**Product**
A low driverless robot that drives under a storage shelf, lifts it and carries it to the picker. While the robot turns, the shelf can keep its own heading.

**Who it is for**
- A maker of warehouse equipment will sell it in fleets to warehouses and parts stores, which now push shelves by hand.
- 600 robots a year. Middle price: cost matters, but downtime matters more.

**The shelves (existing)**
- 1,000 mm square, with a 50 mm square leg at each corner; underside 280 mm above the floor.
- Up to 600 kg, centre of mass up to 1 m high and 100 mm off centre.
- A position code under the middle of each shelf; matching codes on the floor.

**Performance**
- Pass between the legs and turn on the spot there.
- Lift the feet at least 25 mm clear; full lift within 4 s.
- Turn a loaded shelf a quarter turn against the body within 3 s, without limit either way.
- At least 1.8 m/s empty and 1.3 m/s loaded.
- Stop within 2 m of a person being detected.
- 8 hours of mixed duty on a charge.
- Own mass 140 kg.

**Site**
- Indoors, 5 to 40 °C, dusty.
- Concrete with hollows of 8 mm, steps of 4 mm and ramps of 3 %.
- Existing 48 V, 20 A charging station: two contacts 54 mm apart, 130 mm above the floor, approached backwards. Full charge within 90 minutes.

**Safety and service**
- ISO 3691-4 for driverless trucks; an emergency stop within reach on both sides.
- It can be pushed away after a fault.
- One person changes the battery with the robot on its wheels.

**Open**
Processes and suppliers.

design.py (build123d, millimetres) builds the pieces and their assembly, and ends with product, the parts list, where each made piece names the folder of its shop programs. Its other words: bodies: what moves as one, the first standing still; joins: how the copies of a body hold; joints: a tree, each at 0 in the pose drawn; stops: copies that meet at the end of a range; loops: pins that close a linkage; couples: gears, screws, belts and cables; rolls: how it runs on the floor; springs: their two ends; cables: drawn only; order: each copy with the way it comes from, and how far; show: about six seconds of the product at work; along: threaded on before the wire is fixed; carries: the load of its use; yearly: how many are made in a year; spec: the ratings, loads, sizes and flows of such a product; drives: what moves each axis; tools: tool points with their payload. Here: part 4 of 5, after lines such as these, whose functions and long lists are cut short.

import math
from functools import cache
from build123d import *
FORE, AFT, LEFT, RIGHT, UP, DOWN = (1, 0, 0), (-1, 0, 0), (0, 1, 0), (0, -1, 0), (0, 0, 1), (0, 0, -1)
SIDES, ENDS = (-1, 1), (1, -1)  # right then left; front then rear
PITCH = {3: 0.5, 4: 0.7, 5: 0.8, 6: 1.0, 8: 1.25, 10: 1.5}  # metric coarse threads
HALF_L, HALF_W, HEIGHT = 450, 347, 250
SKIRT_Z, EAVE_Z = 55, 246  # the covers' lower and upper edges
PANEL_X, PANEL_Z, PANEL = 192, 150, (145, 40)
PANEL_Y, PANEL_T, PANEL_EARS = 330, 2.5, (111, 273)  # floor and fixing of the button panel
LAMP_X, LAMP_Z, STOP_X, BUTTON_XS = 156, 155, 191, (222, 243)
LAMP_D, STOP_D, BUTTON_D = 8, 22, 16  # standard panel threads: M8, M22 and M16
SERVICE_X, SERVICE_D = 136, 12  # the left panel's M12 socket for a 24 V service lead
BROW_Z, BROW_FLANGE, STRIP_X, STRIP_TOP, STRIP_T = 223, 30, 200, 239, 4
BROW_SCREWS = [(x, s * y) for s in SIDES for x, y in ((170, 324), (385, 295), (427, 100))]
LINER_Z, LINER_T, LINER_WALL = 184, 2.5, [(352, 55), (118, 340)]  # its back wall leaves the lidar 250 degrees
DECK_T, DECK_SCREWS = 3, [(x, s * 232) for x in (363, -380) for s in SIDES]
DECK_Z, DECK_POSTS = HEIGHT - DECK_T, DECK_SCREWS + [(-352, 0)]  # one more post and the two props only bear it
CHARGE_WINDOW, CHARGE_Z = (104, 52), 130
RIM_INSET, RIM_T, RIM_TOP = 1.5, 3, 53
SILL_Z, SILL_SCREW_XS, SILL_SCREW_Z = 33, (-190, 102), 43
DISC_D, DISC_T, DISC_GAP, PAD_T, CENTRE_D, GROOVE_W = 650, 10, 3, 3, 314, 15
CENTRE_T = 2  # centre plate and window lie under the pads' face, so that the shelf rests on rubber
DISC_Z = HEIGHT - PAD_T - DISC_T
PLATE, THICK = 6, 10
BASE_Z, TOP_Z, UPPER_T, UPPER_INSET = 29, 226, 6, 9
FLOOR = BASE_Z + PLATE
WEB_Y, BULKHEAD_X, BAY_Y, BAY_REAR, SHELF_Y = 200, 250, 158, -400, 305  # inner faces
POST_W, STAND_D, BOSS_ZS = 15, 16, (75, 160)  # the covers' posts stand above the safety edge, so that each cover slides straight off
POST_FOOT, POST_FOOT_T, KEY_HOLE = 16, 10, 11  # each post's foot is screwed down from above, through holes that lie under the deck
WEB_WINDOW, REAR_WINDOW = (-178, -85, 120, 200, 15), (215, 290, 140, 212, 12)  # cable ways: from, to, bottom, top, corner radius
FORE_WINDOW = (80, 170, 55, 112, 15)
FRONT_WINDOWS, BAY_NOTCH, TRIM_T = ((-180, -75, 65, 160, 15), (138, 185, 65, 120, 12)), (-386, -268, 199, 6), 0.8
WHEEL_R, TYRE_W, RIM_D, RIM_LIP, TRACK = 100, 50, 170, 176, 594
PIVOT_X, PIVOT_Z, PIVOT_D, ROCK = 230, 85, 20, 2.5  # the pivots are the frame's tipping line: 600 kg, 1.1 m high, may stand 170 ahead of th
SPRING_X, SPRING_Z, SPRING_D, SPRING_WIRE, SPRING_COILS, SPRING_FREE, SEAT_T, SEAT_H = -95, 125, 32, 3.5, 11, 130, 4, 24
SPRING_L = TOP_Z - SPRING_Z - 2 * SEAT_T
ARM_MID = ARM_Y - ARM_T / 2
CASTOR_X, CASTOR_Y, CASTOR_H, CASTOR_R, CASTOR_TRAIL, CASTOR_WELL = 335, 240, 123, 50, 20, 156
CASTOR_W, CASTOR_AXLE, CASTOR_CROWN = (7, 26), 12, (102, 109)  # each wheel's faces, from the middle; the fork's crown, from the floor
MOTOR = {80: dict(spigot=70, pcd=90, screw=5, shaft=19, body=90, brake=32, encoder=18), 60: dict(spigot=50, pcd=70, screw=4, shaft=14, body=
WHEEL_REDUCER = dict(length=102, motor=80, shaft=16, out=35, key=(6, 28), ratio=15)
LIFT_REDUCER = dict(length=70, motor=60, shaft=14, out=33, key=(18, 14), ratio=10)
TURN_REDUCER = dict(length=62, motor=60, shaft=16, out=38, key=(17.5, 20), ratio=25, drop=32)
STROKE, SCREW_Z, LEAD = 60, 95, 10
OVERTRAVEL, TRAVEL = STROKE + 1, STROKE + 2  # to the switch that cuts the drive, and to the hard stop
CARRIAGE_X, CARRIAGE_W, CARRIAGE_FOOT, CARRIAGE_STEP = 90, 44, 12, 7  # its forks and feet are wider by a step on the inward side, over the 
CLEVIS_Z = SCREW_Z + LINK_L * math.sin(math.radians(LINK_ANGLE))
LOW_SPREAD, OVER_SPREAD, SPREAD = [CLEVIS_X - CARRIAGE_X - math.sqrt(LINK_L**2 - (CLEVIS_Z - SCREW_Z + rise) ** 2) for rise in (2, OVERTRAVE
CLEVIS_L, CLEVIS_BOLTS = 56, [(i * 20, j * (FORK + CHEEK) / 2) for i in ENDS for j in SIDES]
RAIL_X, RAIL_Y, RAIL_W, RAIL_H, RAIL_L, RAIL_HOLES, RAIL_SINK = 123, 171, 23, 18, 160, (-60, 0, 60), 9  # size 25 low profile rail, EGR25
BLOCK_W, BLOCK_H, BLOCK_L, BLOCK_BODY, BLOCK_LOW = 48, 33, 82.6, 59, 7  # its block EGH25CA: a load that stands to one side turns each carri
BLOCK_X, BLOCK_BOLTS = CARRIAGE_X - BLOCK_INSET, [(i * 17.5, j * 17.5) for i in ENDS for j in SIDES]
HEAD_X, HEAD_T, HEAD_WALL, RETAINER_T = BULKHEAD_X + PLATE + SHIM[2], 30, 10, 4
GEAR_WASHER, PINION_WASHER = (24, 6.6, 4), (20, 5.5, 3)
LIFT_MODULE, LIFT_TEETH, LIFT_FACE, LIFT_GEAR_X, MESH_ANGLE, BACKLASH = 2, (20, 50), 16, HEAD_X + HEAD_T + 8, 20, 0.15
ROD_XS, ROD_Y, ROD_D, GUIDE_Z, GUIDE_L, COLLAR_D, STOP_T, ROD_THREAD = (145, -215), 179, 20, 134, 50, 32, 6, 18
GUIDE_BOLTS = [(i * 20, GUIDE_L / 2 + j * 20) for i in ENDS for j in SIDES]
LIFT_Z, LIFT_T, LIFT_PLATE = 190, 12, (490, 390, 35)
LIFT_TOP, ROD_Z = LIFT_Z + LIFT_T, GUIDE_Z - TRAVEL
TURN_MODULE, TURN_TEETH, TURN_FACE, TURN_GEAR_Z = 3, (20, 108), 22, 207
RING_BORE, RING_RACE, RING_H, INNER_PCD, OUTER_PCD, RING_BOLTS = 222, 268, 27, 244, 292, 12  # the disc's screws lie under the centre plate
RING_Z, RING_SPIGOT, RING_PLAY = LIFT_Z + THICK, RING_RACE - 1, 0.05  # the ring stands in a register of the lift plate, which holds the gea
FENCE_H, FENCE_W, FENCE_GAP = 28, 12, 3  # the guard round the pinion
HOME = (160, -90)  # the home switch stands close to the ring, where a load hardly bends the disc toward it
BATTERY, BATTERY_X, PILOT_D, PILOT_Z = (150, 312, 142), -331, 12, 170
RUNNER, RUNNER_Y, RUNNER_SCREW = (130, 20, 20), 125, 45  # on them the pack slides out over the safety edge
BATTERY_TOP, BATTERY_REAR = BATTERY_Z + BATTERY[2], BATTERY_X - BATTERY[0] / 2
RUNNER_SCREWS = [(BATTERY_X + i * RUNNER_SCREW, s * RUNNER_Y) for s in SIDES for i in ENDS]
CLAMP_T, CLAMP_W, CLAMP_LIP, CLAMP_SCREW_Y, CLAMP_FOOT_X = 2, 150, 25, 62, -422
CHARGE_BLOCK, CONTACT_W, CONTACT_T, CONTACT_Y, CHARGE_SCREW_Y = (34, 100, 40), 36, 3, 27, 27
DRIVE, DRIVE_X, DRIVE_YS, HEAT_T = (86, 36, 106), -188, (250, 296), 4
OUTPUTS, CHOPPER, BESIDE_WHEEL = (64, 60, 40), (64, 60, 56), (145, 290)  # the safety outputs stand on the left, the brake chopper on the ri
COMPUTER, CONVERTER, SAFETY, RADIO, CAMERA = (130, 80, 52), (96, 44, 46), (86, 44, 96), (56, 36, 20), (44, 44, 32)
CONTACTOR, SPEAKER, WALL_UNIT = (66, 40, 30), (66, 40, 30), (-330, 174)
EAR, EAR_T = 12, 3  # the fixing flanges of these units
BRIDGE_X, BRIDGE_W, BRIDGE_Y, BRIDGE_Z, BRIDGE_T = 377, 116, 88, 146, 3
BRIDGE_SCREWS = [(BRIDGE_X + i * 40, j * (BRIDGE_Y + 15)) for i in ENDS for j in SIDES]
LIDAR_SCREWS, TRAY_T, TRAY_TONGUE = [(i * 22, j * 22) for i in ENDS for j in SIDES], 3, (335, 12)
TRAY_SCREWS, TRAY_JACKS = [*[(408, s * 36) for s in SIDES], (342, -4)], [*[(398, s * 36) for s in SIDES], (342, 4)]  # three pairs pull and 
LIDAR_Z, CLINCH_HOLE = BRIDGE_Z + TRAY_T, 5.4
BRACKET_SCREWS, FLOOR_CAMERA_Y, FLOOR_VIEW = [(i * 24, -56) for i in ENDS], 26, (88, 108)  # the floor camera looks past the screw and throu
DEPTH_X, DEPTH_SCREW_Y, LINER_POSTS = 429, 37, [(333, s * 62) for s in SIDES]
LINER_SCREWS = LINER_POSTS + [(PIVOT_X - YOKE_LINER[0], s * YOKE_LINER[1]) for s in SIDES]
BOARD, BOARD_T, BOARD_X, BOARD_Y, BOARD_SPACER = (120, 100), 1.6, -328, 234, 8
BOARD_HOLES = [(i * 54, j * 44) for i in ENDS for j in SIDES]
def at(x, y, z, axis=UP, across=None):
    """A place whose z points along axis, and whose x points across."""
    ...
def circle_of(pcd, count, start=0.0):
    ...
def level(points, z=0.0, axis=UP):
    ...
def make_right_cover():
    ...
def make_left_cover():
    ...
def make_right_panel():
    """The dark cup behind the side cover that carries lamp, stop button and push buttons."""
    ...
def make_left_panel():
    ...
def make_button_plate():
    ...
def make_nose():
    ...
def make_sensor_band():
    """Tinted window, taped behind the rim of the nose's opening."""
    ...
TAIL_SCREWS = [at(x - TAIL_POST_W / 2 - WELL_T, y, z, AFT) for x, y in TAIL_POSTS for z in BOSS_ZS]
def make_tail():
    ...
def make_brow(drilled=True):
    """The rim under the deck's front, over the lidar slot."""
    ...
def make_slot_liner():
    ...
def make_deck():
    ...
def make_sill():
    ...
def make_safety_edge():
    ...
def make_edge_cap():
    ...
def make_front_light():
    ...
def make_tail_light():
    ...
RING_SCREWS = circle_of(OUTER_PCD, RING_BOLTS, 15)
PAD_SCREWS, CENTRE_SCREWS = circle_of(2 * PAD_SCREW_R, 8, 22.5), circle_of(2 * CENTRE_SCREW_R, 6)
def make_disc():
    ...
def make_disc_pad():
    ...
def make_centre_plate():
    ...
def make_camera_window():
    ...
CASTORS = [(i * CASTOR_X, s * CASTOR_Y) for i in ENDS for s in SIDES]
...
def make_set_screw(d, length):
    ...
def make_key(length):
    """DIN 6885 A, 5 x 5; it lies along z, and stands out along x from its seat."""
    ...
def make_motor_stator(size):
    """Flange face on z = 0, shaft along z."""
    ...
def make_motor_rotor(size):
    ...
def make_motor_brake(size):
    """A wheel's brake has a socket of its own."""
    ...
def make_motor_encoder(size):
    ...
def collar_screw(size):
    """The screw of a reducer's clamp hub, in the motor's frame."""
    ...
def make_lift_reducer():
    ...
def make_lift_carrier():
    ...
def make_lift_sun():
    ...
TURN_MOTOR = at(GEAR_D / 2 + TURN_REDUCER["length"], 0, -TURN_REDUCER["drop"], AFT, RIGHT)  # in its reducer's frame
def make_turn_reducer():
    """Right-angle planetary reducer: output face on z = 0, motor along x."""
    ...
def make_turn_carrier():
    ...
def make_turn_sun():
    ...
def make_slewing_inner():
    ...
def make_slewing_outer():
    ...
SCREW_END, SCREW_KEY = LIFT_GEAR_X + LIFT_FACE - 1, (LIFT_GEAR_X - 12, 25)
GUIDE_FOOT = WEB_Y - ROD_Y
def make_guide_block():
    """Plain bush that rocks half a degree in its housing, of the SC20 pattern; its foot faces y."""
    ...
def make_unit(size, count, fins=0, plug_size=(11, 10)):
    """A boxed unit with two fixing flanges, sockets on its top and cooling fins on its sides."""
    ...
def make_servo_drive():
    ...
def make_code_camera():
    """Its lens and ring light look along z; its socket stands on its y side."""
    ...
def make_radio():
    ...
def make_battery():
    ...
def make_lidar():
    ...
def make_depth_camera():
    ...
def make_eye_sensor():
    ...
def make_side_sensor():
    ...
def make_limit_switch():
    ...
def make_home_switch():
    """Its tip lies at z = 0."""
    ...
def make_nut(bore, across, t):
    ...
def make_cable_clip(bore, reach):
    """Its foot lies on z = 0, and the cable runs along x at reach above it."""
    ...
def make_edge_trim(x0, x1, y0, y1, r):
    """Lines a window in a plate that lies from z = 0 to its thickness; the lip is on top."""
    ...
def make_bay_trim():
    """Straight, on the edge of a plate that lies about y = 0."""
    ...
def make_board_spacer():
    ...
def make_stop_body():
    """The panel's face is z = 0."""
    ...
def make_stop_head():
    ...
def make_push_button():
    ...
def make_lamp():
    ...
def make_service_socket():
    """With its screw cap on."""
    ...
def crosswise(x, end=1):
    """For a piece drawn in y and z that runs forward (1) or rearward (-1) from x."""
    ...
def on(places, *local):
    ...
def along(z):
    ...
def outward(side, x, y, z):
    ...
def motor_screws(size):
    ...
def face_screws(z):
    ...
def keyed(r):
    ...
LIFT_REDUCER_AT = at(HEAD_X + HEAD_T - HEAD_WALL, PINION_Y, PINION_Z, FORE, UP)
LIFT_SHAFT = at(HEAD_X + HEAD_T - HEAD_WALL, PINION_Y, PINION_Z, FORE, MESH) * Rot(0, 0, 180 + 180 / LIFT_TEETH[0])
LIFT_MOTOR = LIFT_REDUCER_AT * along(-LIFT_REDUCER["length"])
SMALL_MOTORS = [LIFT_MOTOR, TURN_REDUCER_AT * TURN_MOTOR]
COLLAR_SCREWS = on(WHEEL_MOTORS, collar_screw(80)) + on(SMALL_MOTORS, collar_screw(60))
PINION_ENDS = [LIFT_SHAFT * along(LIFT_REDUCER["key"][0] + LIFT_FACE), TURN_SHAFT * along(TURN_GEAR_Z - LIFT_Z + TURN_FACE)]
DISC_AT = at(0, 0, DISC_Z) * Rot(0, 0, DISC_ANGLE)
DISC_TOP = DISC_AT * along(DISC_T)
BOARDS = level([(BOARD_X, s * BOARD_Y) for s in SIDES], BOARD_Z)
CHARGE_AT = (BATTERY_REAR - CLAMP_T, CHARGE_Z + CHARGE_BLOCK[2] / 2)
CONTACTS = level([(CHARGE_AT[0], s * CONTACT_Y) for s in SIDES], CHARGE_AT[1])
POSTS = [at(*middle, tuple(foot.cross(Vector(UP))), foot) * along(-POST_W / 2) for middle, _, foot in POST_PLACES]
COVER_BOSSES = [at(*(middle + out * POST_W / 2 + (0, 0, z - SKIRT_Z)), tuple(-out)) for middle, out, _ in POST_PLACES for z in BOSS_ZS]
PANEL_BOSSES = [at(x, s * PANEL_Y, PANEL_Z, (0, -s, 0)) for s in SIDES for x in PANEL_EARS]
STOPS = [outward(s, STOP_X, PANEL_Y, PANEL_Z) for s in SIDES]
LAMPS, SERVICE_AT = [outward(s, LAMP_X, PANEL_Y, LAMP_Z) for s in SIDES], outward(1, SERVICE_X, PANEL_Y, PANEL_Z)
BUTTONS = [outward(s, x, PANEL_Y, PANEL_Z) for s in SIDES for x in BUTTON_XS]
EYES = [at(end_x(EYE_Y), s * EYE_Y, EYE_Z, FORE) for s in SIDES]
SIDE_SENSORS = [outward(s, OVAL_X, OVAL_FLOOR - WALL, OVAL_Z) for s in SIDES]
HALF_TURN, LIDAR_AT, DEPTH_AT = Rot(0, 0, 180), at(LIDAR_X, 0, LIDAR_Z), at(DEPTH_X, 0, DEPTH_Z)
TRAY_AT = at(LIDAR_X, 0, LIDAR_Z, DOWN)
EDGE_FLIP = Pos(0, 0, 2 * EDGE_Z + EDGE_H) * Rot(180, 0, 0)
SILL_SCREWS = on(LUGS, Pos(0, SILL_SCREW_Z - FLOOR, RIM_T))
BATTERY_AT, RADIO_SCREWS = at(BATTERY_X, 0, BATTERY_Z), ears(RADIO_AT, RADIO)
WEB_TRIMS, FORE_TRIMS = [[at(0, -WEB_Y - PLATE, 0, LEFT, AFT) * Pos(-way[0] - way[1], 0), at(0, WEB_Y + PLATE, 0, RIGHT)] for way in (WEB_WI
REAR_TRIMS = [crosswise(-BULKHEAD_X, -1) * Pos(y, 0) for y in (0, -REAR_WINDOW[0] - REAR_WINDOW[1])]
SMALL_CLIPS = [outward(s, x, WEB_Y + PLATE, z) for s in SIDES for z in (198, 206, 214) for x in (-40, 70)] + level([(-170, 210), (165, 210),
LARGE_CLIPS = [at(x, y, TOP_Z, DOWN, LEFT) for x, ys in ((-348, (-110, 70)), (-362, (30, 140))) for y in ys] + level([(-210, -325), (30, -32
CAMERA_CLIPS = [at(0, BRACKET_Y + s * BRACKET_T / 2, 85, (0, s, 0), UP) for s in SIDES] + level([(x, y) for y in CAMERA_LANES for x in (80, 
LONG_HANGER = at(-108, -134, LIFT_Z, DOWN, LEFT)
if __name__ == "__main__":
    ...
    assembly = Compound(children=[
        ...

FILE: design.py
        LIFT_REDUCER_AT * make_lift_reducer(),  # Lift reducer-1
        LIFT_SHAFT * make_lift_carrier(),  # Lift reducer output-1
        LIFT_MOTOR * make_lift_sun(),  # Lift reducer input-1
        LIFT_SHAFT * keyed(LIFT_REDUCER) * make_key(LIFT_REDUCER["key"][1]),  # Lift pinion key-1
        LIFT_SHAFT * along(LIFT_REDUCER["key"][0]) * make_lift_pinion(),  # Lift pinion-1
        *[p * make_washer(*PINION_WASHER) for p in PINION_ENDS],  # Pinion washer
        *[p * along(PINION_WASHER[2]) * button_screw(5, 12) for p in PINION_ENDS],  # Pinion screw
        *[p * cap_screw(5, 18) for p in on([LIFT_REDUCER_AT, TURN_REDUCER_AT], *face_screws(THICK))],  # Small reducer screw
        *[p * make_motor_stator(60) for p in SMALL_MOTORS],  # Small motor stator
        *[p * make_motor_rotor(60) for p in SMALL_MOTORS],  # Small motor rotor
        *[p * make_motor_brake(60) for p in SMALL_MOTORS],  # Small motor brake
        *[p * make_motor_encoder(60) for p in SMALL_MOTORS],  # Small motor encoder
        *[p * cap_screw(4, 16) for p in on(SMALL_MOTORS, *motor_screws(60))],  # Small motor screw
        *[p * cap_screw(4, 12) for p in COLLAR_SCREWS],  # Clamp hub screw
        *[at(x, y, GUIDE_Z, UP, (math.copysign(1, y), 0, 0)) * make_guide_block() for x, y in RODS],  # Guide bushing
        *[outward(s, rod + x, WEB_Y + PLATE, GUIDE_Z + z) * cap_screw(6, 16) for rod in ROD_XS for s in SIDES for x, z in GUIDE_BOLTS],  # Guide screw
        *[p * make_guide_rod() for p in level(RODS, ROD_Z)],  # Guide rod
        *[p * make_rest_collar() for p in level(RODS, GUIDE_Z + GUIDE_L)],  # Rest collar
        *[p * make_stop_washer() for p in level(RODS, ROD_Z - STOP_T)],  # Stop washer
        *[p * cap_screw(10, 20) for p in level(RODS, ROD_Z - STOP_T, DOWN)],  # Stop screw
        *[p * cap_screw(10, 25) for p in level(RODS, LIFT_TOP)],  # Rod screw
        Pos(0, 0, LIFT_Z) * make_lift_plate(),  # Lift plate-1
        *[p * make_lift_clevis() for p in level(CLEVISES, LIFT_Z, DOWN)],  # Lift clevis
        *[p * cap_screw(6, 25) for p in on(level(CLEVISES), *level(CLEVIS_BOLTS, LIFT_TOP))],  # Clevis screw
        *[p * make_limit_switch() for p in LIMITS],  # Limit switch
        *[p * cap_screw(3, 12) for p in LIMIT_SCREWS],  # Limit switch screw

        TURN_REDUCER_AT * make_turn_reducer(),  # Turn reducer-1
        TURN_SHAFT * make_turn_carrier(),  # Turn reducer output-1
        SMALL_MOTORS[1] * make_turn_sun(),  # Turn reducer input-1
        TURN_SHAFT * keyed(TURN_REDUCER) * make_key(TURN_REDUCER["key"][1]),  # Turn pinion key-1
        TURN_SHAFT * along(TURN_GEAR_Z - LIFT_Z) * make_turn_pinion(),  # Turn pinion-1
        TURN_SHAFT * along(LIFT_T) * make_pinion_guard(),  # Pinion guard-1
        *[TURN_SHAFT * p * cap_screw(4, 40) for p in level(FENCE_SCREWS, LIFT_T + FENCE_H)],  # Pinion guard screw
        Pos(0, 0, RING_Z) * make_slewing_inner(),  # Slewing inner ring-1
        DISC_AT * along(-RING_H) * make_slewing_outer(),  # Slewing toothed ring-1
        *[p * cap_screw(8, 28) for p in level(circle_of(INNER_PCD, RING_BOLTS, 15), RING_Z + RING_H - 8.5)],  # Slewing ring screw
        at(*HOME, DISC_Z - 2) * make_home_switch(),  # Home switch-1
        *[at(*HOME, z) * make_nut(8, 13, 4) for z in (LIFT_TOP, LIFT_Z - 4)],  # Home switch nut
        DISC_AT * make_disc(),  # Disc-1
        *[DISC_TOP * p * sunk_screw(8, 25) for p in level(RING_SCREWS)],  # Disc screw
        *[DISC_TOP * Rot(0, 0, 90 * k) * make_disc_pad() for k in range(4)],  # Disc pad
        *[DISC_TOP * p * sunk_screw(4, 10) for p in level(PAD_SCREWS, PAD_T - 0.2)],  # Pad screw
        DISC_TOP * make_centre_plate(),  # Centre plate-1
        *[DISC_TOP * p * sunk_screw(3, 10) for p in level(CENTRE_SCREWS, CENTRE_T)],  # Centre plate screw
        DISC_TOP * make_camera_window(),  # Camera window-1

        *[at(BATTERY_X, s * RUNNER_Y, FLOOR) * make_battery_runner() for s in SIDES],  # Battery runner
        *[p * button_screw(5, 16) for p in level(RUNNER_SCREWS, BASE_Z, DOWN)],  # Runner screw
        BATTERY_AT * make_battery(),  # Battery-1
        Location() * make_battery_clamp(),  # Battery clamp-1
        *[p * button_screw(5, 8) for p in level(CLAMP_SCREWS, FLOOR + CLAMP_T)],  # Clamp screw
        at(CHARGE_AT[0], 0, CHARGE_AT[1], RIGHT) * make_charge_block(),  # Charge block-1
        *[at(BATTERY_REAR, s * CHARGE_SCREW_Y, CHARGE_Z - 8, FORE) * sunk_screw(3, 12) for s in SIDES],  # Charge block screw
        *[p * make_charge_contact() for p in CONTACTS],  # Charge contact
        *[p * make_insert(4) for p in on(CONTACTS, *level(CONTACT_SCREWS))],  # Contact insert
        *[p * cap_screw(4, 8) for p in on(CONTACTS, *level(CONTACT_SCREWS, CONTACT_T))],  # Contact screw
        *[at(DRIVE_X, s * sum(DRIVE_YS) / 2, FLOOR) * make_heat_plate() for s in SIDES],  # Heat plate
        *[p * make_servo_drive() for p in DRIVES],  # Servo drive
        *[p * cap_screw(4, 12) for p in DRIVE_SCREWS],  # Drive screw
        BOARDS[0] * make_power_board(),  # Power board-1
        BOARDS[1] * make_control_board(),  # Control board-1
        *[p * make_board_spacer() for p in on(BOARDS, *level(BOARD_HOLES, -BOARD_SPACER))],  # Board spacer
        *[p * cap_screw(3, 6) for p in on(BOARDS, *level(BOARD_HOLES, BOARD_T))],  # Board screw
        CONTACTOR_AT * make_unit(CONTACTOR, 3, 0, (16, 14)),  # Contactor-1
        SPEAKER_AT * make_unit(SPEAKER, 1),  # Speaker-1
        COMPUTER_AT * make_unit(COMPUTER, 12, 14),  # Computer-1
        CONVERTER_AT * make_unit(CONVERTER, 5, 9),  # Converter-1
        SAFETY_AT * make_unit(SAFETY, 12),  # Safety controller-1
        OUTPUTS_AT * make_unit(OUTPUTS, 12),  # Safety output module-1
        CHOPPER_AT * make_unit(CHOPPER, 1, 7, (20, 14)),  # Brake chopper-1
        RADIO_AT * make_radio(),  # Radio-1
        at(0, 0, 0, UP, LEFT) * make_camera_bracket(),  # Camera bracket-1
        *[p * button_screw(5, 12) for p in level(BRACKET_SCREWS, BASE_Z, DOWN)],  # Camera bracket screw
        FLOOR_CAMERA_AT * make_code_camera(),  # Floor camera-1
        TOP_CAMERA_AT * make_code_camera(),  # Shelf camera-1
        *[p * cap_screw(4, 8) for p in [*UNIT_SCREWS, *ears(CONTACTOR_AT, CONTACTOR), *ears(SPEAKER_AT, SPEAKER), *CAMERA_SCREWS]],  # Unit screw
        *[p * cap_screw(4, 10) for p in RADIO_SCREWS],  # Radio screw
        *[p * along(-EAR_T - BRIDGE_T - 3.2) * make_nut(4, 7, 3.2) for p in RADIO_SCREWS],  # Radio nut
        at(BRIDGE_X, 0, 0, UP, LEFT) * make_sensor_bridge(),  # Sensor bridge-1
        *[p * cap_screw(5, 8) for p in level(BRIDGE_SCREWS, FLOOR + BRIDGE_T)],  # Bridge screw
        *[p * make_clinch_nut() for p in level(TRAY_SCREWS, BRIDGE_Z - BRIDGE_T, DOWN)],  # Tray nut
        TRAY_AT * make_lidar_tray(),  # Lidar tray-1
        *[p * cap_screw(4, 10) for p in level(TRAY_SCREWS, LIDAR_Z)],  # Tray screw
        *[p * along(6) * make_set_screw(4, 6) for p in level(TRAY_JACKS, BRIDGE_Z)],  # Tray levelling screw
        LIDAR_AT * make_lidar(),  # Lidar-1
        DEPTH_AT * make_depth_camera(),  # Depth camera-1
        *[p * sunk_screw(3, 8) for p in on([TRAY_AT], *level(LIDAR_SCREWS, TRAY_T)) + level([(DEPTH_X, s * DEPTH_SCREW_Y) for s in SIDES], BRIDGE_Z)],  # Sensor screw
        *[p * make_liner_post() for p in level(LINER_POSTS, BRIDGE_Z)],  # Liner post
        *[p * button_screw(4, 10) for p in level(LINER_POSTS, BRIDGE_Z - BRIDGE_T, DOWN) + level(LINER_SCREWS, LINER_Z + LINER_T)],  # Liner screw
        *[p * make_edge_trim(*WEB_WINDOW) for p in WEB_TRIMS],  # Web trim
        *[p * make_edge_trim(*FORE_WINDOW) for p in FORE_TRIMS],  # Fore web trim
        *[p * make_edge_trim(*REAR_WINDOW) for p in REAR_TRIMS],  # Rear trim
        crosswise(BULKHEAD_X) * make_edge_trim(*FRONT_WINDOWS[0]),  # Right front trim-1
        crosswise(BULKHEAD_X) * make_edge_trim(*FRONT_WINDOWS[1]),  # Left front trim-1
        *[at(sum(BAY_NOTCH[:2]) / 2, s * (BAY_Y + PLATE / 2), BAY_NOTCH[2] + TRIM_T) * make_bay_trim() for s in SIDES],  # Bay trim
        *[p * make_cable_clip(5.2, 4) for p in SMALL_CLIPS + CAMERA_CLIPS],  # Small clip
        *[p * make_cable_clip(9.2, 7) for p in LARGE_CLIPS],  # Large clip
        LONG_HANGER * make_cable_clip(9.2, 32),  # Long hanger-1

        Location() * make_right_cover(),  # Right cover-1
        Location() * make_left_cover(),  # Left cover-1
        Location() * make_nose(),  # Nose-1
        Location() * make_tail(),  # Tail-1
        *[p * make_cover_post() for p in POSTS],  # Cover post
        *[p * make_insert(4) for p in COVER_BOSSES],  # Cover insert
        *[p * along(POST_W) * button_screw(4, 20) for p in COVER_BOSSES],  # Cover screw
        *[p * cap_screw(5, 25) for p in level(POST_FEET, SKIRT_Z + POST_FOOT_T)],  # Post screw
        *[p * button_screw(5, 12) for p in TAIL_SCREWS],  # Tail screw
        Location() * make_right_panel(),  # Right button panel-1
        Location() * make_left_panel(),  # Left button panel-1
        *[p * make_insert(3) for p in PANEL_BOSSES],  # Panel insert
        *[p * along(PANEL_T) * button_screw(3, 6) for p in PANEL_BOSSES],  # Panel screw
        *[outward(s, sum(BUTTON_XS) / 2, PANEL_Y, PANEL_Z) * make_button_plate() for s in SIDES],  # Button plate
        *[p * make_stop_body() for p in STOPS],  # Stop button body
        *[p * make_stop_head() for p in STOPS],  # Stop button head
        *[p * along(-PANEL_T - 5) * make_nut(STOP_D, 26, 5) for p in STOPS],  # Stop button nut
        *[p * along(1) * make_push_button() for p in BUTTONS],  # Push button
        *[p * along(-PANEL_T - 3) * make_nut(BUTTON_D, 19, 3) for p in BUTTONS],  # Push button nut
        *[p * make_lamp() for p in LAMPS],  # Ready lamp
        *[p * along(-PANEL_T - 3) * make_nut(LAMP_D, 11, 3) for p in LAMPS],  # Lamp nut
        SERVICE_AT * make_service_socket(),  # Service socket-1
        SERVICE_AT * along(-PANEL_T - 3) * make_nut(SERVICE_D, 15, 3),  # Service socket nut-1
        *[p * make_side_sensor() for p in SIDE_SENSORS],  # Side sensor
        *[p * make_eye_sensor() for p in EYES],  # Eye sensor
        Location() * make_sensor_band(),  # Sensor band-1
        Location() * make_slot_liner(),  # Slot liner-1
        Location() * make_brow(),  # Brow-1
        *[p * button_screw(4, 8) for p in level(BROW_SCREWS, BROW_Z, DOWN)],  # Brow screw
        Location() * make_front_light(),  # Front light strip-1
        Location() * make_tail_light(),  # Tail light strip-1
        Pos(0, 0, DECK_Z) * make_deck(),  # Deck-1
        *[p * make_deck_post() for p in level(DECK_POSTS, TOP_Z + UPPER_T)],  # Deck post
        *[p * button_screw(4, 12) for p in level(DECK_POSTS, TOP_Z, DOWN)],  # Deck post screw
        *[p * sunk_screw(4, 10) for p in level(DECK_SCREWS, HEIGHT)],  # Deck screw
        *[p * make_sill() for p in (Location(), Pos(0, 0, SILL_Z + RIM_TOP) * Rot(180, 0, 0))],  # Sill
        *[p * button_screw(4, 10) for p in SILL_SCREWS],  # Sill screw
        *[p * make_safety_edge() for p in (Location(), HALF_TURN)],  # Safety edge
        *[p * make_edge_cap() for p in on([Location(), HALF_TURN], Location(), EDGE_FLIP)],  # Edge cap
    ])

# ---------------------------------------------------------------- the product

SILVER, WHITE, BLACK, ZINC, ALLOY = "#d3d6de paint", "#f1f3f8 paint", "#26272b paint", "zinc steel", "aluminium"
S235, S355, C45, AL6061, AL5052 = "mild steel S235", "structural steel S355", "steel C45", "aluminium 6061-T6", "aluminium 5052-H32"


def made(material, finish, *names):
    return {name: {"folder": name.lower().replace(" ", "_"), "material": material, "finish": finish} for name in names}


def unit(name, grams, finish, material="steel", **more):
    return {"bought": name, "grams": grams, "finish": finish, "material": material, **more}


def threads(places, d, depth, male=False, pitch=None):
    return [{"male": male, "d": d, "pitch": pitch or PITCH[d], "from": list(p.position), "to": list((p * along(-depth)).position)} for p in places]


def n(name, *numbers):
    return [f"{name}-{k}" for k in numbers]


def part(name, count, k=1):
    """The k-th lot of count copies."""
    return n(name, *range(count * (k - 1) + 1, count * k + 1))


def one(k, *names):
    return [f"{name}-{k}" for name in names]


def put(copies, way=UP, travel=300):
    return {"put": [copies] if isinstance(copies, str) else copies, "from": list(way), "travel": travel}


def led(copies, *moves):
    return {"put": [copies] if isinstance(copies, str) else copies, "path": [list(m) for m in moves]}


def group(name, *steps):
    return {"group": name, "steps": list(steps)}


def hinge(name, on_body, point, axis, moves=None, **more):
    return {"name": name, "type": "hinge", "on": on_body, "moves": moves or name, "at": list(point), "axis": list(axis), **more}


WHEEL_MOTOR, SMALL_MOTOR = "servo motor 48 V 750 W 3000 rpm 2.4 Nm, flange 80, with absolute safety encoder and 2 Nm spring-applied stopping brake for 1800 J a stop", "servo motor 48 V 400 W 3000 rpm 1.27 Nm, flange 60, with 1.5 Nm holding brake and multi-turn absolute encoder"
WHEEL_GEAR, LIFT_GEAR, TURN_GEAR = "helical planetary reducer 15:1, size 60, 55 Nm, 99 Nm peak", "planetary reducer 10:1, size 60, 15 Nm", "right-angle planetary reducer 25:1, size 60, 40 Nm"
BALL_SCREW, SLEWING = "ball screw 25 x 10, right and left hand, with two timed nuts", "sealed four-point slewing bearing, 108 teeth of module 3"
# The frame sheds its static charge to the floor through the rear castors, whose screws stand in bare threads.
CASTOR, STOP = "antistatic swivel castor with two independent 100 mm wheels, under 10 MOhm from plate to floor, trail 20, 300 kg", "emergency stop button 22 mm, two normally closed contacts"
CLAMP_THREAD = lambda size: threads([collar_screw(size) * along(-4.75)], 4, 10)
SHAFT_END = lambda r: threads([along(r["out"])], 5, 12)
CASE_THREADS = lambda size, motor: threads(face_screws(0), 5, 10) + threads(on([motor], *level(circle_of(MOTOR[size]["pcd"], 4, 45), 0, DOWN)), MOTOR[size]["screw"], 12)

# Every screw in running gear, lift and turntable is set with medium thread lock.
SCREWS = {
    "ISO4762 M3x6": ["Board screw"], "ISO4762 M3x12": ["Limit switch screw"], "ISO4762 M4x8": ["Unit screw", "Contact screw"], "ISO4762 M4x10": ["Radio screw", "Gear guard screw", "Tray screw"],
    "ISO4762 M4x12": ["Retainer screw", "Drive screw", "Clamp hub screw"], "ISO4762 M4x16": ["Small motor screw"], "ISO4762 M4x40": ["Pinion guard screw"],
    "ISO4762 M5x8": ["Bridge screw"], "ISO4762 M5x18": ["Wheel motor screw", "Small reducer screw"], "ISO4762 M5x25": ["Post screw", "Pedestal screw"],
    "ISO4762 M6x16": ["Yoke screw", "Guide screw", "Lift gear screw", "Rail screw"], "ISO4762 M6x20": ["Block screw"], "ISO4762 M6x22": ["Stub screw"],
    "ISO4762 M6x25": ["Nut screw", "Clevis screw"], "ISO4762 M6x30": ["Lift head screw"], "ISO4762 M8x18": ["Castor screw"], "ISO4762 M8x28": ["Slewing ring screw"], "ISO4762 M10x20": ["Stop screw"], "ISO4762 M10x25": ["Rod screw"],
    "ISO7380 M3x6": ["Panel screw"], "ISO7380 M4x8": ["Brow screw"], "ISO7380 M4x12": ["Deck post screw"], "ISO7380 M4x20": ["Cover screw"], "ISO7380 M5x8": ["Clamp screw"],
    "ISO7380 M5x12": ["Pinion screw", "Upper plate screw", "Tail screw", "Camera bracket screw"], "ISO7380 M5x16": ["Wheel reducer screw", "Runner screw"], "ISO7380 M6x20": ["Drive cap screw", "Seat screw"],
    "ISO7380 M8x20": ["Yoke foot screw", "Prop screw", "Lift head foot screw"], "ISO7380 M10x20": ["Lifting point screw"], "ISO4017 M6x50": ["Spring cap screw"],
    "ISO10642 M3x8": ["Sensor screw"], "ISO10642 M3x12": ["Charge block screw"], "ISO10642 M8x25": ["Disc screw"],
    "ISO4026 M4x6": ["Tray levelling screw"], "ISO4026 M5x6": ["Drive cap set screw"], "ISO4026 M5x10": ["Pivot set screw"], "ROD M6x25": ["Seat stud"], "INSERT M4x6": ["Cover insert", "Contact insert"], "INSERT M3x4": ["Panel insert"], "DIN6799 12": ["Link clip"],
    "ISO4035 M8x1": ["Home switch nut"], "ISO4032 M4": ["Radio nut"], "CLINCH M4": ["Tray nut"], "ISO2338 8x16": ["Lift head dowel"],
}

PIECES = {
    **made(S355, BLACK, "Base plate", "Web", "Top rail", "Front bulkhead", "Rear bulkhead", "Bay wall", "Castor shelf", "Sill lug", "Cover stand", "Rocker arm", "Pivot boss", "Castor pad", "Lift plate", "Tail post"),
    **made(S235, BLACK, "Edge carrier"),
    **made(S355, ZINC, "Lift link", "Stop washer", "Deck prop", "Spring cap"),
    **made(S235, ZINC, "Bearing retainer", "Battery clamp", "Lidar tray"),
    **made(C45, "blackened steel", "Stub axle"),
    **made("alloy steel 42CrMo4", "blackened steel", "Pivot pin", "Link pin"),
    **made("alloy steel 42CrMo4", "blackened steel", "Lift gear", "Lift pinion", "Turn pinion", "Drive cap"),  # from heat-treated bar
    **made(S355, "steel", "Inner spacer", "Outer spacer"),
    **made("hardened shaft steel", "steel", "Guide rod"),
    **made("spring steel", "blackened steel", "Rocker spring"),
    **made(AL6061, ALLOY, "Pivot yoke", "Wheel hub", "Carriage", "Lift clevis", "Lift head", "Screw pedestal", "Deck post", "Liner post", "Cover post", "Heat plate"),
    **made(AL6061, "#9a98a6 paint", "Disc"),
    **made(AL5052, "#9a98a6 paint", "Centre plate"),
    **made(AL5052, SILVER, "Deck", "Sill"),
    **made(AL5052, BLACK, "Upper plate", "Sensor bridge", "Camera bracket"),
    **made("stainless steel 304", "stainless steel", "Button plate"),
    **made("copper", "nickel", "Charge contact"),
    **made("acetal (POM)", "black plastic", "Spring seat", "Rest collar", "Charge block", "Battery runner", "Pinion guard"),
    **made("rubber NBR", "#34303c rubber", "Disc pad"),
    **made("PC-ABS", WHITE, "Right cover", "Left cover"),
    **made("PC-ABS", "#b4b9c8 paint", "Tail", "Brow", "Nose"),
    **made("ABS", "#17171b plastic", "Slot liner", "Gear guard"),
    **made("ABS", "#66747c plastic", "Right button panel", "Left button panel"),
    **made("PC", "#17141c plastic", "Sensor band"),
    **made("acrylic", "clear", "Camera window"),
    **made("FR4", "green", "Power board", "Control board"),
    **{name: {"bought": size} for size, names in SCREWS.items() for name in names},
    **{name: {"bought": "ISO7380 M4x10", "finish": "blackened steel"} for name in ("Sill screw", "Liner screw")},
    "Deck screw": {"bought": "ISO10642 M4x10", "finish": "blackened steel"},
    "Pad screw": {"bought": "ISO10642 M4x10", "finish": ZINC},
    "Centre plate screw": {"bought": "ISO10642 M3x10", "finish": ZINC},
    "Wheel motor stator": unit(WHEEL_MOTOR, 1650, BLACK),
    "Wheel motor rotor": unit(WHEEL_MOTOR, 750, "steel"),
    "Wheel motor brake": unit(WHEEL_MOTOR, 550, "dark grey paint"),
    "Wheel motor encoder": unit(WHEEL_MOTOR, 80, "#b02a22 plastic", "plastic"),
    "Small motor stator": unit(SMALL_MOTOR, 850, BLACK),
    "Small motor rotor": unit(SMALL_MOTOR, 400, "steel"),
    "Small motor brake": unit(SMALL_MOTOR, 380, "dark grey paint"),
    "Small motor encoder": unit(SMALL_MOTOR, 50, "#b02a22 plastic", "plastic"),
    "Wheel reducer": unit(WHEEL_GEAR, 850, ALLOY, threads=CASE_THREADS(80, along(-WHEEL_REDUCER["length"]))),
    "Wheel reducer output": unit(WHEEL_GEAR, 450, "steel"),
    "Wheel reducer input": unit(WHEEL_GEAR, 130, "steel", threads=CLAMP_THREAD(80)),
    "Lift reducer": unit(LIFT_GEAR, 550, ALLOY, threads=CASE_THREADS(60, along(-LIFT_REDUCER["length"]))),
    "Lift reducer output": unit(LIFT_GEAR, 260, "steel", threads=SHAFT_END(LIFT_REDUCER)),
    "Lift reducer input": unit(LIFT_GEAR, 100, "steel", threads=CLAMP_THREAD(60)),
    "Turn reducer": unit(TURN_GEAR, 1250, ALLOY, threads=CASE_THREADS(60, TURN_MOTOR)),
    "Turn reducer output": unit(TURN_GEAR, 400, "steel", threads=SHAFT_END(TURN_REDUCER)),
    "Turn reducer input": unit(TURN_GEAR, 160, "steel", threads=CLAMP_THREAD(60)),
    **{name: unit(f"parallel key DIN 6885 A 5 x 5 x {length}", length / 5, "steel") for name, length in (("Wheel key", 28), ("Lift gear key", 25), ("Lift pinion key", 14), ("Turn pinion key", 20))},
    "Hub bearing inner ring": unit("ball bearing 6815-2RS C3, 75 x 95 x 10", 55, "steel"),
    "Hub bearing outer ring": unit("ball bearing 6815-2RS C3, 75 x 95 x 10", 90, "steel"),
    "Thrust bearing inner ring": unit("ball screw support bearing 7602017, 60 degrees, 17 x 40 x 12, 20 kN static", 27, "steel"),
    "Thrust bearing outer ring": unit("ball screw support bearing 7602017, 60 degrees, 17 x 40 x 12, 20 kN static", 48, "steel"),
    "Rear bearing inner ring": {"bought": "BEARING 6203"},
    "Rear bearing outer ring": {"bought": "BEARING 6203"},
    "Hub seal": unit("radial shaft seal 80 x 100 x 7", 30, "black rubber", "rubber NBR"),
    "Hub circlip": unit("circlip DIN 471 75", 24, "blackened steel", "spring steel", flexible=True),
    "Pivot circlip": unit("circlip DIN 471 20", 1.3, "blackened steel", "spring steel", flexible=True),
    "Prop circlip": unit("circlip DIN 471 18", 1.1, "blackened steel", "spring steel", flexible=True),
    "Lift head shim": unit("pack of slotted alignment shims 35 x 30, 0.05 to 1 thick", 15, "stainless steel", "stainless steel"),
    "Screw circlip": unit("circlip DIN 471 17", 0.8, "blackened steel", "spring steel", flexible=True),
    "Lift gear washer": unit("hardened shaft end washer 6.6 x 24 x 4", 13, "blackened steel"),
    "Pinion washer": unit("hardened shaft end washer 5.5 x 20 x 3", 7, "blackened steel"),
    "Tyre": unit("polyurethane tyre 200 x 50 x 170, 93 Shore A", 520, "#7c2f2c plastic", "polyurethane"),
    "Pivot bush": unit("self-lubricating flanged bronze bush 20 x 24 x 18", 26, "bronze", "bronze"),
    "Link bush": unit("self-lubricating bronze bush 16 x 20 x 15", 14, "bronze", "bronze"),
    "Rocker buffer": unit("rubber buffer 20 x 15 with M6 stud", 14, "black rubber", "rubber NR", threads=threads([Location()], 6, PLATE, True)),
    "Castor plate": unit(CASTOR, 560, ZINC),

    "Castor fork": unit(CASTOR, 450, ZINC),
    "Castor wheels": unit(CASTOR, 320, "#7c2f2c plastic", "polyurethane"),
    "Profile rail": unit("linear guide rail EGR25, 160 long", 430, "steel"),
    "Rail block": unit("linear guide ball block EGH25CA", 410, "steel", threads=threads(level(BLOCK_BOLTS, BLOCK_H), 6, 9)),
    "Ball screw": unit(BALL_SCREW, 1750, "steel", threads=threads([along(SCREW_END)], 6, 14)),
    "Ball nut": unit(BALL_SCREW, 480, "steel"),
    "Guide bushing": unit("self-aligning plain linear bearing unit 20 mm, PTFE lined, 4.5 kN", 220, ALLOY, threads=threads([at(x, GUIDE_FOOT, z, LEFT) for x, z in GUIDE_BOLTS], 6, 12)),
    "Slewing inner ring": unit(SLEWING, 3570, "steel"),
    "Slewing toothed ring": unit(SLEWING, 5080, "blackened steel", threads=threads(level(RING_SCREWS, RING_H), 8, RING_H)),
    "Limit switch": unit("inductive proximity switch 24 V, 5 mm on all metals, flat 30 x 18 x 10", 20, "#e0b020 plastic", "plastic"),
    "Home switch": unit("inductive proximity switch 24 V, 3 mm on all metals, M8", 18, "nickel", "brass", threads=threads([Location()], 8, 52, True, 1)),
    "Battery": unit("LiFePO4 battery pack 48 V 24 Ah 60 A, 120 A for 10 s, with BMS protection, isolator, on/off input, shunt, fuse and thermistors", 12000, "#2a4d8f paint"),
    "Servo drive": unit("servo drive 48 V, 20 A rated and 50 A peak, CAN with switchable terminator, with 24 V logic supply, two-channel safe torque off and safe brake output", 420, "dark grey paint", "aluminium"),
    "Contactor": unit("DC contactor 48 V 100 A, coil 24 V, with mirror contact", 260, "#3a3a3a plastic", "plastic"),
    "Speaker": unit("boxed sounder 24 V 3 W, with its own amplifier, 100 dB at 1 m", 110, "black plastic", "plastic"),
    "Computer": unit("fanless navigation computer 24 V 25 W, with inertial unit and terminated CAN port", 750, ALLOY, "aluminium"),
    "Converter": unit("DC/DC converter 48 V to 24 V, 10 A, fused outputs", 380, ALLOY, "aluminium"),
    "Safety controller": unit("two-channel safety controller 24 V 4 W", 280, "#e8c21a plastic", "plastic"),
    "Safety output module": unit("two-channel safety output module 24 V 3 W, with speed monitor, delayed outputs, brake outputs, relay contacts and a second supply input", 200, "#e8c21a plastic", "plastic"),
    "Brake chopper": unit("brake chopper 56 V with 2.2 ohm resistor, 1400 W for 2 s, 100 W on a steel plate", 420, ALLOY, "aluminium"),
    "Radio": unit("Wi-Fi client 24 V 3 W, with built-in antennas", 70, "light grey plastic", "plastic"),
    "Floor camera": unit("wide-angle code-reading camera 24 V 3 W, with ring light", 110, "dark grey paint", "aluminium"),
    "Shelf camera": unit("code-reading camera 24 V 3 W, with ring light, upward", 110, "#b0205a paint", "aluminium"),
    "Lidar": unit("2D safety lidar 24 V 4 W, 270 degrees", 250, "#1c1618 plastic", "plastic", threads=threads(level(LIDAR_SCREWS, 0, DOWN), 3, 7)),
    "Depth camera": unit("stereo depth camera USB 5 V 2 W", 75, "#3a1a2a plastic", "aluminium", threads=threads([Pos(0, s * DEPTH_SCREW_Y, 12.5) for s in SIDES], 3, 7)),
    "Eye sensor": unit("infrared range sensor 12 mm, 5 V", 8, "black plastic", "plastic"),
    "Side sensor": unit("time-of-flight range sensor 5 V", 10, "#9a9ca8 plastic", "plastic"),
    "Board spacer": unit("hexagon spacer M3 x 8, male and female", 2, "brass", "brass", threads=threads([Location()], 3, 6, True) + threads([along(BOARD_SPACER)], 3, 6)),
    "Stop button body": unit(STOP, 35, "#d8a818 plastic", "plastic", threads=threads([Location()], STOP_D, 16, True, 1)),
    "Stop button head": unit(STOP, 10, "#b81822 plastic", "plastic"),
    "Stop button nut": unit("panel nut M22 x 1", 4, "black plastic", "plastic", threads=threads([along(5)], STOP_D, 5, False, 1)),
    "Push button": unit("stainless push button 16 mm, two poles, 24 V 2 A", 16, "stainless steel", "stainless steel", threads=threads([Location()], BUTTON_D, 16, True, 1)),
    "Push button nut": unit("panel nut M16 x 1", 3, "nickel", "brass", threads=threads([along(3)], BUTTON_D, 3, False, 1)),
    "Ready lamp": unit("LED panel lamp 8 mm, green, 24 V 15 mA", 4, "#2fa878 plastic", "plastic", threads=threads([Location()], LAMP_D, 12, True, 0.75)),
    "Lamp nut": unit("panel nut M8 x 0.75", 1, "nickel", "brass", threads=threads([along(3)], LAMP_D, 3, False, 0.75)),
    "Service socket": unit("panel socket M12, two poles, 24 V 4 A, with screw cap", 18, "nickel", "brass", threads=threads([Location()], SERVICE_D, 12, True, 1)),
    "Service socket nut": unit("panel nut M12 x 1", 2, "nickel", "brass", threads=threads([along(3)], SERVICE_D, 3, False, 1)),
    "Front light strip": unit("self-adhesive diffuse LED strip 15 x 4, 24 V 8 W", 70, "#dfe3f0 plastic", "silicone"),
    "Tail light strip": unit("self-adhesive diffuse LED strip 14 x 4, 24 V 3 W", 20, "#4a9be8 plastic", "silicone"),
    "Safety edge": unit("pressure-sensitive safety edge 24 x 16, 8.2 kOhm, self-adhesive", 330, "black rubber", "rubber EPDM"),
    **{name: unit(f"self-adhesive edge trim for {PLATE} mm plate, {length} long", length / 100, "black plastic", "plastic")
       for name, length in (("Web trim", 320), ("Fore web trim", 268), ("Rear trim", 273), ("Right front trim", 374), ("Left front trim", 183), ("Bay trim", 106))},
    **{name: unit(f"self-adhesive cable clip for {d} mm, {reach} high", 0.5, "black plastic", "plastic") for name, d, reach in (("Small clip", 5, 4), ("Large clip", 9, 7), ("Long hanger", 9, 32))},
    "Edge cap": unit("end cap for safety edge 24 x 16", 3, "#c8cad2 plastic", "plastic"),
}

HANDS, QUARTERS = ("right", "left"), ("front right", "front left", "rear right", "rear left")
BODIES = {"frame": ["Base plate-1"]}
JOINTS, JOINS, COUPLES, LOOPS, STOPS_AT, SPRINGS, ROLLING = [], [], [], [], [], [], []

for k, (hand, s) in enumerate(zip(HANDS, SIDES), 1):
    axle = (0, s * TRACK / 2, WHEEL_R)
    BODIES[f"{hand} rocker"] = [*one(k, "Rocker arm", "Pivot boss", "Castor pad", "Spring seat", "Seat stud", "Castor plate", "Stub axle", "Inner spacer", "Hub circlip", "Wheel reducer", "Wheel motor stator", "Wheel motor brake", "Wheel motor encoder"),
                                *part("Pivot bush", 2, k), *part("Castor screw", 4, k), *part("Stub screw", 6, k), *part("Hub bearing inner ring", 2, k), *part("Wheel reducer screw", 4, k), *part("Wheel motor screw", 4, k)]
    BODIES[f"{hand} wheel"] = [*one(k, "Wheel hub", "Tyre", "Hub seal", "Drive cap", "Drive cap set screw", "Wheel reducer output", "Wheel key"), *part("Hub bearing outer ring", 2, k), *part("Outer spacer", 2, k), *part("Drive cap screw", 6, k)]
    BODIES[f"{hand} rotor"] = one(k, "Wheel motor rotor", "Wheel reducer input", "Clamp hub screw")
    JOINTS += [hinge(f"{hand} rocker", "frame", (PIVOT_X, s * ARM_MID, PIVOT_Z), LEFT, range=[-ROCK, ROCK]),
               hinge(f"{hand} wheel", f"{hand} rocker", axle, LEFT), hinge(f"{hand} rotor", f"{hand} rocker", (0, s * 150, WHEEL_R), LEFT)]
    COUPLES += [{"follows": f"{hand} rotor", "drive": f"{hand} wheel", "ratio": WHEEL_REDUCER["ratio"], "between": one(k, "Wheel reducer input", "Wheel reducer output"), "unit": True}]
    STOPS_AT += [{"joint": f"{hand} rocker", "at": a, "between": [f"Rocker arm-{k}", buffer]} for a, buffer in zip((-ROCK, ROCK), part("Rocker buffer", 2, k))]
    ROLLING += [[f"{hand} wheel", f"Tyre-{k}"]]
    SPRINGS += [{"copy": f"Rocker spring-{k}", "from": [f"{hand} rocker", [SPRING_X, s * ARM_MID, SPRING_Z + SEAT_T]], "to": ["frame", [SPRING_X, s * ARM_MID, SPRING_Z + SEAT_T + SPRING_L]]}]
    # MIG fillet welds
    JOINS += [[*pair, "weld"] for pair in (("Base plate-1", f"Web-{k}"), one(k, "Web", "Top rail"), (f"Web-{k}", "Front bulkhead-1"), (f"Web-{k}", "Rear bulkhead-1"), ("Base plate-1", f"Bay wall-{k}"), (f"Bay wall-{k}", "Rear bulkhead-1"),
                                           one(k, "Bay wall", "Castor shelf"), (f"Castor shelf-{k}", "Rear bulkhead-1"), ("Base plate-1", f"Edge carrier-{k}"), ("Base plate-1", f"Tail post-{k}"), one(k, "Bay wall", "Tail post"), one(k, "Rocker arm", "Pivot boss"), one(k, "Rocker arm", "Castor pad"))]
    JOINS += [["Base plate-1", lug, "weld"] for lug in part("Sill lug", 2, k)]
    JOINS += [[race, f"Wheel hub-{k}", "press"] for race in part("Hub bearing outer ring", 2, k)] + [[f"Lift head dowel-{k}", "Base plate-1", "press"]]
    # bushes and seals are drawn at their nominal sizes; as sold they are 0.03 to 0.3 tight in their seats
    JOINS += [[bush, f"Pivot boss-{k}", "press"] for bush in part("Pivot bush", 2, k)]
    JOINS += [[*one(k, "Tyre", "Wheel hub"), "glue"]]  # the tread is cast on the primed hub, and bonds to it
    JOINS += [[*one(k, "Hub seal", "Wheel hub"), "press"], [*one(k, "Wheel reducer input", "Wheel motor rotor"), "clamp"], [*one(k, "Pivot circlip", "Pivot pin"), "snap"], [*one(k, "Prop circlip", "Deck prop"), "snap"]]
    JOINS += [[f"Eye sensor-{k}", "Nose-1", "glue"]]  # potted in its boss
    # acrylic foam tape
    JOINS += [[f"Side sensor-{k}", f"{hand.title()} cover-1", "glue"], [*one(k, "Safety edge", "Edge carrier"), "glue"], *[[cap, f"Safety edge-{k}", "glue"] for cap in part("Edge cap", 2, k)]]
    JOINS += [[*one(k, "Web trim", "Web"), "glue"], [*one(k, "Fore web trim", "Web"), "glue"], [f"Rear trim-{k}", "Rear bulkhead-1", "glue"], [*one(k, "Bay trim", "Bay wall"), "glue"], [f"{hand.title()} front trim-1", "Front bulkhead-1", "glue"]]
    JOINS += [[insert, f"{hand.title()} cover-1", "press"] for insert in part("Cover insert", 6, k) + part("Panel insert", 2, k)]  # all inserts are knurled and melted in

JOINS += [["Base plate-1", "Front bulkhead-1", "weld"], ["Base plate-1", "Rear bulkhead-1", "weld"], *[["Base plate-1", stand, "weld"] for stand in part("Cover stand", len(POSTS))]]
JOINS += [[insert, "Charge block-1", "press"] for insert in part("Contact insert", 4)] + [[nut, "Sensor bridge-1", "press"] for nut in part("Tray nut", 3)]
JOINS += [[clip, seat, "glue"] for clip, seat in zip(part("Small clip", 24), ["Web-1"] * 6 + ["Web-2"] * 6 + ["Base plate-1"] * 4 + ["Camera bracket-1"] * 2 + ["Base plate-1"] * 6)]
JOINS += [[clip, "Upper plate-1", "glue"] for clip in part("Large clip", 6)]
JOINS += [["Long hanger-1", "Lift plate-1", "glue"]]
JOINS += [[insert, "Nose-1", "press"] for insert in part("Cover insert", 4, 4)]
JOINS += [["Sensor band-1", "Nose-1", "glue"], ["Front light strip-1", "Brow-1", "glue"], ["Tail light strip-1", "Tail-1", "glue"], ["Camera window-1", "Disc-1", "glue"], *[[pad, "Disc-1", "glue"] for pad in part("Disc pad", 4)]]
JOINS += [["Lift reducer input-1", "Small motor rotor-1", "clamp"], ["Turn reducer input-1", "Small motor rotor-2", "clamp"]]

for k, (quarter, (x, y)) in enumerate(zip(QUARTERS, CASTORS), 1):
    BODIES[f"{quarter} swivel"] = [f"Castor fork-{k}"]
    JOINTS += [hinge(f"{quarter} swivel", f"{HANDS[k - 1]} rocker" if x > 0 else "frame", (x, y, CASTOR_CROWN[1]), UP)]
    for hand, s, wheel in zip(HANDS, SIDES, part("Castor wheels", 2, k)):
        BODIES[f"{quarter} castor, {hand} wheel"] = [wheel]
        JOINTS += [hinge(f"{quarter} castor, {hand} wheel", f"{quarter} swivel", (x - CASTOR_TRAIL, y + s * sum(CASTOR_W) / 2, CASTOR_R), LEFT)]
        ROLLING += [[f"{quarter} castor, {hand} wheel", wheel]]

BODIES["lift"] = ["Lift plate-1", "Slewing inner ring-1", "Turn reducer-1", "Home switch-1", *one(2, "Small motor stator", "Small motor brake", "Small motor encoder"), *part("Small motor screw", 4, 2), *part("Small reducer screw", 4, 2),
                  *[c for name in ("Guide rod", "Stop washer", "Stop screw", "Rod screw", "Lift clevis") for c in part(name, 4)], *part("Clevis screw", 16), *part("Link pin", 4, 2), *part("Link clip", 4, 2),
                  *part("Slewing ring screw", RING_BOLTS), *part("Home switch nut", 2), "Pinion guard-1", *part("Pinion guard screw", 2), "Long hanger-1"]
BODIES["turntable"] = ["Disc-1", "Slewing toothed ring-1", "Centre plate-1", "Camera window-1", *part("Disc screw", RING_BOLTS), *part("Disc pad", 4), *part("Pad screw", 8), *part("Centre plate screw", len(CENTRE_SCREWS))]
BODIES["turn pinion"] = [*one(1, "Turn pinion", "Turn pinion key", "Turn reducer output"), *one(2, "Pinion washer", "Pinion screw")]
BODIES["turn rotor"] = ["Small motor rotor-2", "Turn reducer input-1", "Clamp hub screw-4"]
BODIES["lift screw"] = [*one(1, "Ball screw", "Lift gear", "Lift gear key", "Lift gear washer", "Lift gear screw", "Rear bearing inner ring", "Screw circlip"), *part("Thrust bearing inner ring", 2)]
BODIES["lift pinion"] = one(1, "Lift pinion", "Lift pinion key", "Lift reducer output", "Pinion washer", "Pinion screw")
BODIES["lift rotor"] = ["Small motor rotor-1", "Lift reducer input-1", "Clamp hub screw-3"]
JOINTS += [
    {"name": "lift", "type": "slide", "on": "frame", "moves": "lift", "at": [*RODS[1], GUIDE_Z], "axis": list(UP), "range": [0, TRAVEL]},
    hinge("turntable", "lift", (0, 0, DISC_Z), UP),
    hinge("turn pinion", "lift", TURN_SHAFT.position, UP),
    hinge("turn rotor", "lift", SMALL_MOTORS[1].position, TURN_REDUCER_AT.x_axis.direction),
    hinge("lift screw", "frame", (HEAD_X, 0, SCREW_Z), FORE),
    hinge("lift pinion", "frame", LIFT_REDUCER_AT.position, FORE),
    hinge("lift rotor", "frame", LIFT_MOTOR.position, FORE),
]
STOPS_AT += [{"joint": "lift", "at": 0, "between": ["Lift plate-1", "Rest collar-1"]}, {"joint": "lift", "at": TRAVEL, "between": ["Stop washer-1", "Guide bushing-1"]}]

for k, (end, i) in enumerate(zip(("front", "rear"), ENDS), 1):
    BODIES[f"{end} carriage"] = [*one(k, "Carriage", "Ball nut"), *part("Nut screw", 6, k), *part("Block screw", 8, k), *[c for name in ("Rail block", "Link pin", "Link clip") for c in part(name, 2, k)]]
    JOINTS += [{"name": f"{end} carriage", "type": "slide", "on": "frame", "moves": f"{end} carriage", "at": [i * CARRIAGE_X, RAIL_Y, FLOOR + 10], "axis": [i, 0, 0], "range": [0, SPREAD]}]

for k, (quarter, (x, y)) in enumerate(zip(QUARTERS, CLEVISES), 1):
    BODIES[f"{quarter} link"] = [f"Lift link-{k}", *part("Link bush", 2, k)]
    JOINTS += [hinge(f"{quarter} link", f"{quarter.split()[0]} carriage", (math.copysign(CARRIAGE_X, x), y, SCREW_Z), LEFT)]
    LOOPS += [{"between": [f"{quarter} link", "lift"], "at": [x, y, CLEVIS_Z], "axis": list(LEFT)}]
    JOINS += [[bush, f"Lift link-{k}", "press"] for bush in part("Link bush", 2, k)]

# The motor drives the screw, and the screw both nuts; the couples are listed from the load back, and the rear carriage follows through its links
COUPLES += [
    {"follows": "lift screw", "drive": "front carriage", "ratio": -360 / LEAD, "between": ["Ball screw-1", "Ball nut-1"], "unit": True},
    {"follows": "lift pinion", "drive": "lift screw", "ratio": -LIFT_TEETH[1] / LIFT_TEETH[0], "between": ["Lift pinion-1", "Lift gear-1"]},
    {"follows": "lift rotor", "drive": "lift pinion", "ratio": LIFT_REDUCER["ratio"], "between": ["Lift reducer input-1", "Lift reducer output-1"], "unit": True},
    {"follows": "turn pinion", "drive": "turntable", "ratio": -TURN_TEETH[1] / TURN_TEETH[0], "between": ["Turn pinion-1", "Slewing toothed ring-1"]},
    {"follows": "turn rotor", "drive": "turn pinion", "ratio": TURN_REDUCER["ratio"], "between": ["Turn reducer input-1", "Turn reducer output-1"], "unit": True},
]


def motor(size, k):
    return one(k, *[f"{size} motor {name}" for name in ("stator", "rotor", "brake", "encoder")])


def reducer(name, k=1):
    return one(k, f"{name} reducer", f"{name} reducer output", f"{name} reducer input")


def bearing(name, k):
    return one(k, f"{name} bearing inner ring", f"{name} bearing outer ring")


def clamp_hub(k):
    return put(f"Clamp hub screw-{k}", COLLAR_SCREWS[k - 1].z_axis.direction, 60)


def rocker_steps(k, s):
    """A rocker is built on the bench with its drive and wheel, pushed in from the side, and pinned; the pin lines the yoke up before its screws go in.

    Its spring goes in last, from above, and is drawn down by its cap."""
    out, inward, hand = (0, s, 0), (0, -s, 0), HANDS[k - 1]
    return [
        group(f"{hand} hub", put(f"Wheel hub-{k}"), put(f"Tyre-{k}", out), put(bearing("Hub", 2 * k - 1), out), put(f"Inner spacer-{k}", out), put(f"Outer spacer-{2 * k - 1}", out), put(bearing("Hub", 2 * k), out), put(f"Hub seal-{k}", inward)),
        group(f"{hand} gearmotor", put(reducer("Wheel", k)), put(motor("Wheel", k), inward), put(part("Wheel motor screw", 4, k), inward), clamp_hub(k), put(f"Wheel key-{k}")),
        group(f"{hand} rocker", put(f"Rocker arm-{k}"), put(f"Pivot boss-{k}", out), put(f"Castor pad-{k}", DOWN), put(f"Pivot bush-{2 * k - 1}", out), put(f"Pivot bush-{2 * k}", inward),
              put(f"Stub axle-{k}", out), put(part("Stub screw", 6, k), out), put(f"@{hand} gearmotor", inward), put(part("Wheel reducer screw", 4, k), out), put(f"@{hand} hub", out), put(f"Hub circlip-{k}", out),
              put(f"Outer spacer-{2 * k}", out), put(f"Drive cap-{k}", out), put(part("Drive cap screw", 6, k), out), put(f"Drive cap set screw-{k}", UP, 60), put(f"Seat stud-{k}"), put(f"Spring seat-{k}")),
        put(f"@{hand} rocker", out, 400), led(f"Pivot yoke-{k}", (0, 0, 20), (0, s * 200, 0)), put(f"Pivot pin-{k}", out), put(f"Pivot circlip-{k}", inward, 30),
        put(part("Yoke foot screw", 2, k), DOWN), put(part("Yoke screw", 2, k), inward, 100), put(f"Pivot set screw-{k}", FORE, 60),
        group(f"{hand} spring cap", put(f"Spring cap-{k}"), put(f"Spring seat-{k + 2}", DOWN), put(f"Seat screw-{k}")), put(f"Rocker spring-{k}"), put(f"@{hand} spring cap"), put(part("Spring cap screw", 2, k)),
    ]


def side_cover_steps(k, s):
    out, inward, hand = (0, s, 0), (0, -s, 0), HANDS[k - 1].title()
    socket, nut = [[name] * (s > 0) for name in one(1, "Service socket", "Service socket nut")]
    return [
        group(f"{hand} panel", put(f"{hand} button panel-1"), put(f"Button plate-{k}", out), put([*part("Push button", 2, k), f"Ready lamp-{k}", *socket], out), put(one(k, "Stop button body", "Stop button head"), out),
              put([*part("Push button nut", 2, k), *one(k, "Lamp nut", "Stop button nut"), *nut], inward)),
        group(f"{hand} cover", put(f"{hand} cover-1"), put(part("Cover insert", 6, k) + part("Panel insert", 2, k), inward), put(f"@{hand} panel", inward), put(part("Panel screw", 2, k), inward), put(f"Side sensor-{k}", inward),
              put(part("Cover post", 3, k), inward), put(part("Cover screw", 6, k), inward)),
        put(f"@{hand} cover", out), put(part("Post screw", 3, k)),
    ]


FOUR = [(k + 1, i, s) for k, (i, s) in enumerate((i, s) for i in ENDS for s in SIDES)]
TWO = list(enumerate(SIDES, 1))

ORDER = [
    # the frame is welded, stress-relieved, milled and coated
    put("Base plate-1"), put(part("Web", 2)), put("Front bulkhead-1"), put("Rear bulkhead-1"), put(part("Bay wall", 2)), put(part("Castor shelf", 2)), put(part("Top rail", 2)), put(part("Sill lug", 4)), put("Edge carrier-1", FORE), put("Edge carrier-2", AFT), put(part("Cover stand", len(POSTS)) + part("Tail post", 2)),
    # the cable ways are lined
    *[step for k, s in TWO for step in (led(one(k, "Web trim", "Fore web trim"), (0, -s * 20, 0), (0, 0, 300)), led(f"Rear trim-{k}", (-20, 0, 0), (0, 0, 300)), put(part("Small clip", 6, k), (0, s, 0)))],
    put(one(1, "Right front trim", "Left front trim"), FORE), put(part("Bay trim", 2) + part("Small clip", 6, 4) + part("Lift head dowel", 2)), led(part("Small clip", 4, 4), (0, 0, 30), (0, 200, 0)),
    # guides, rails and what lies on the base between them
    put(part("Profile rail", 4)), put(part("Rail screw", 12)), *[led(f"Rail block-{k}", (-i * BLOCK_X, 0, 0), (0, 0, 300)) for k, i, s in FOUR],
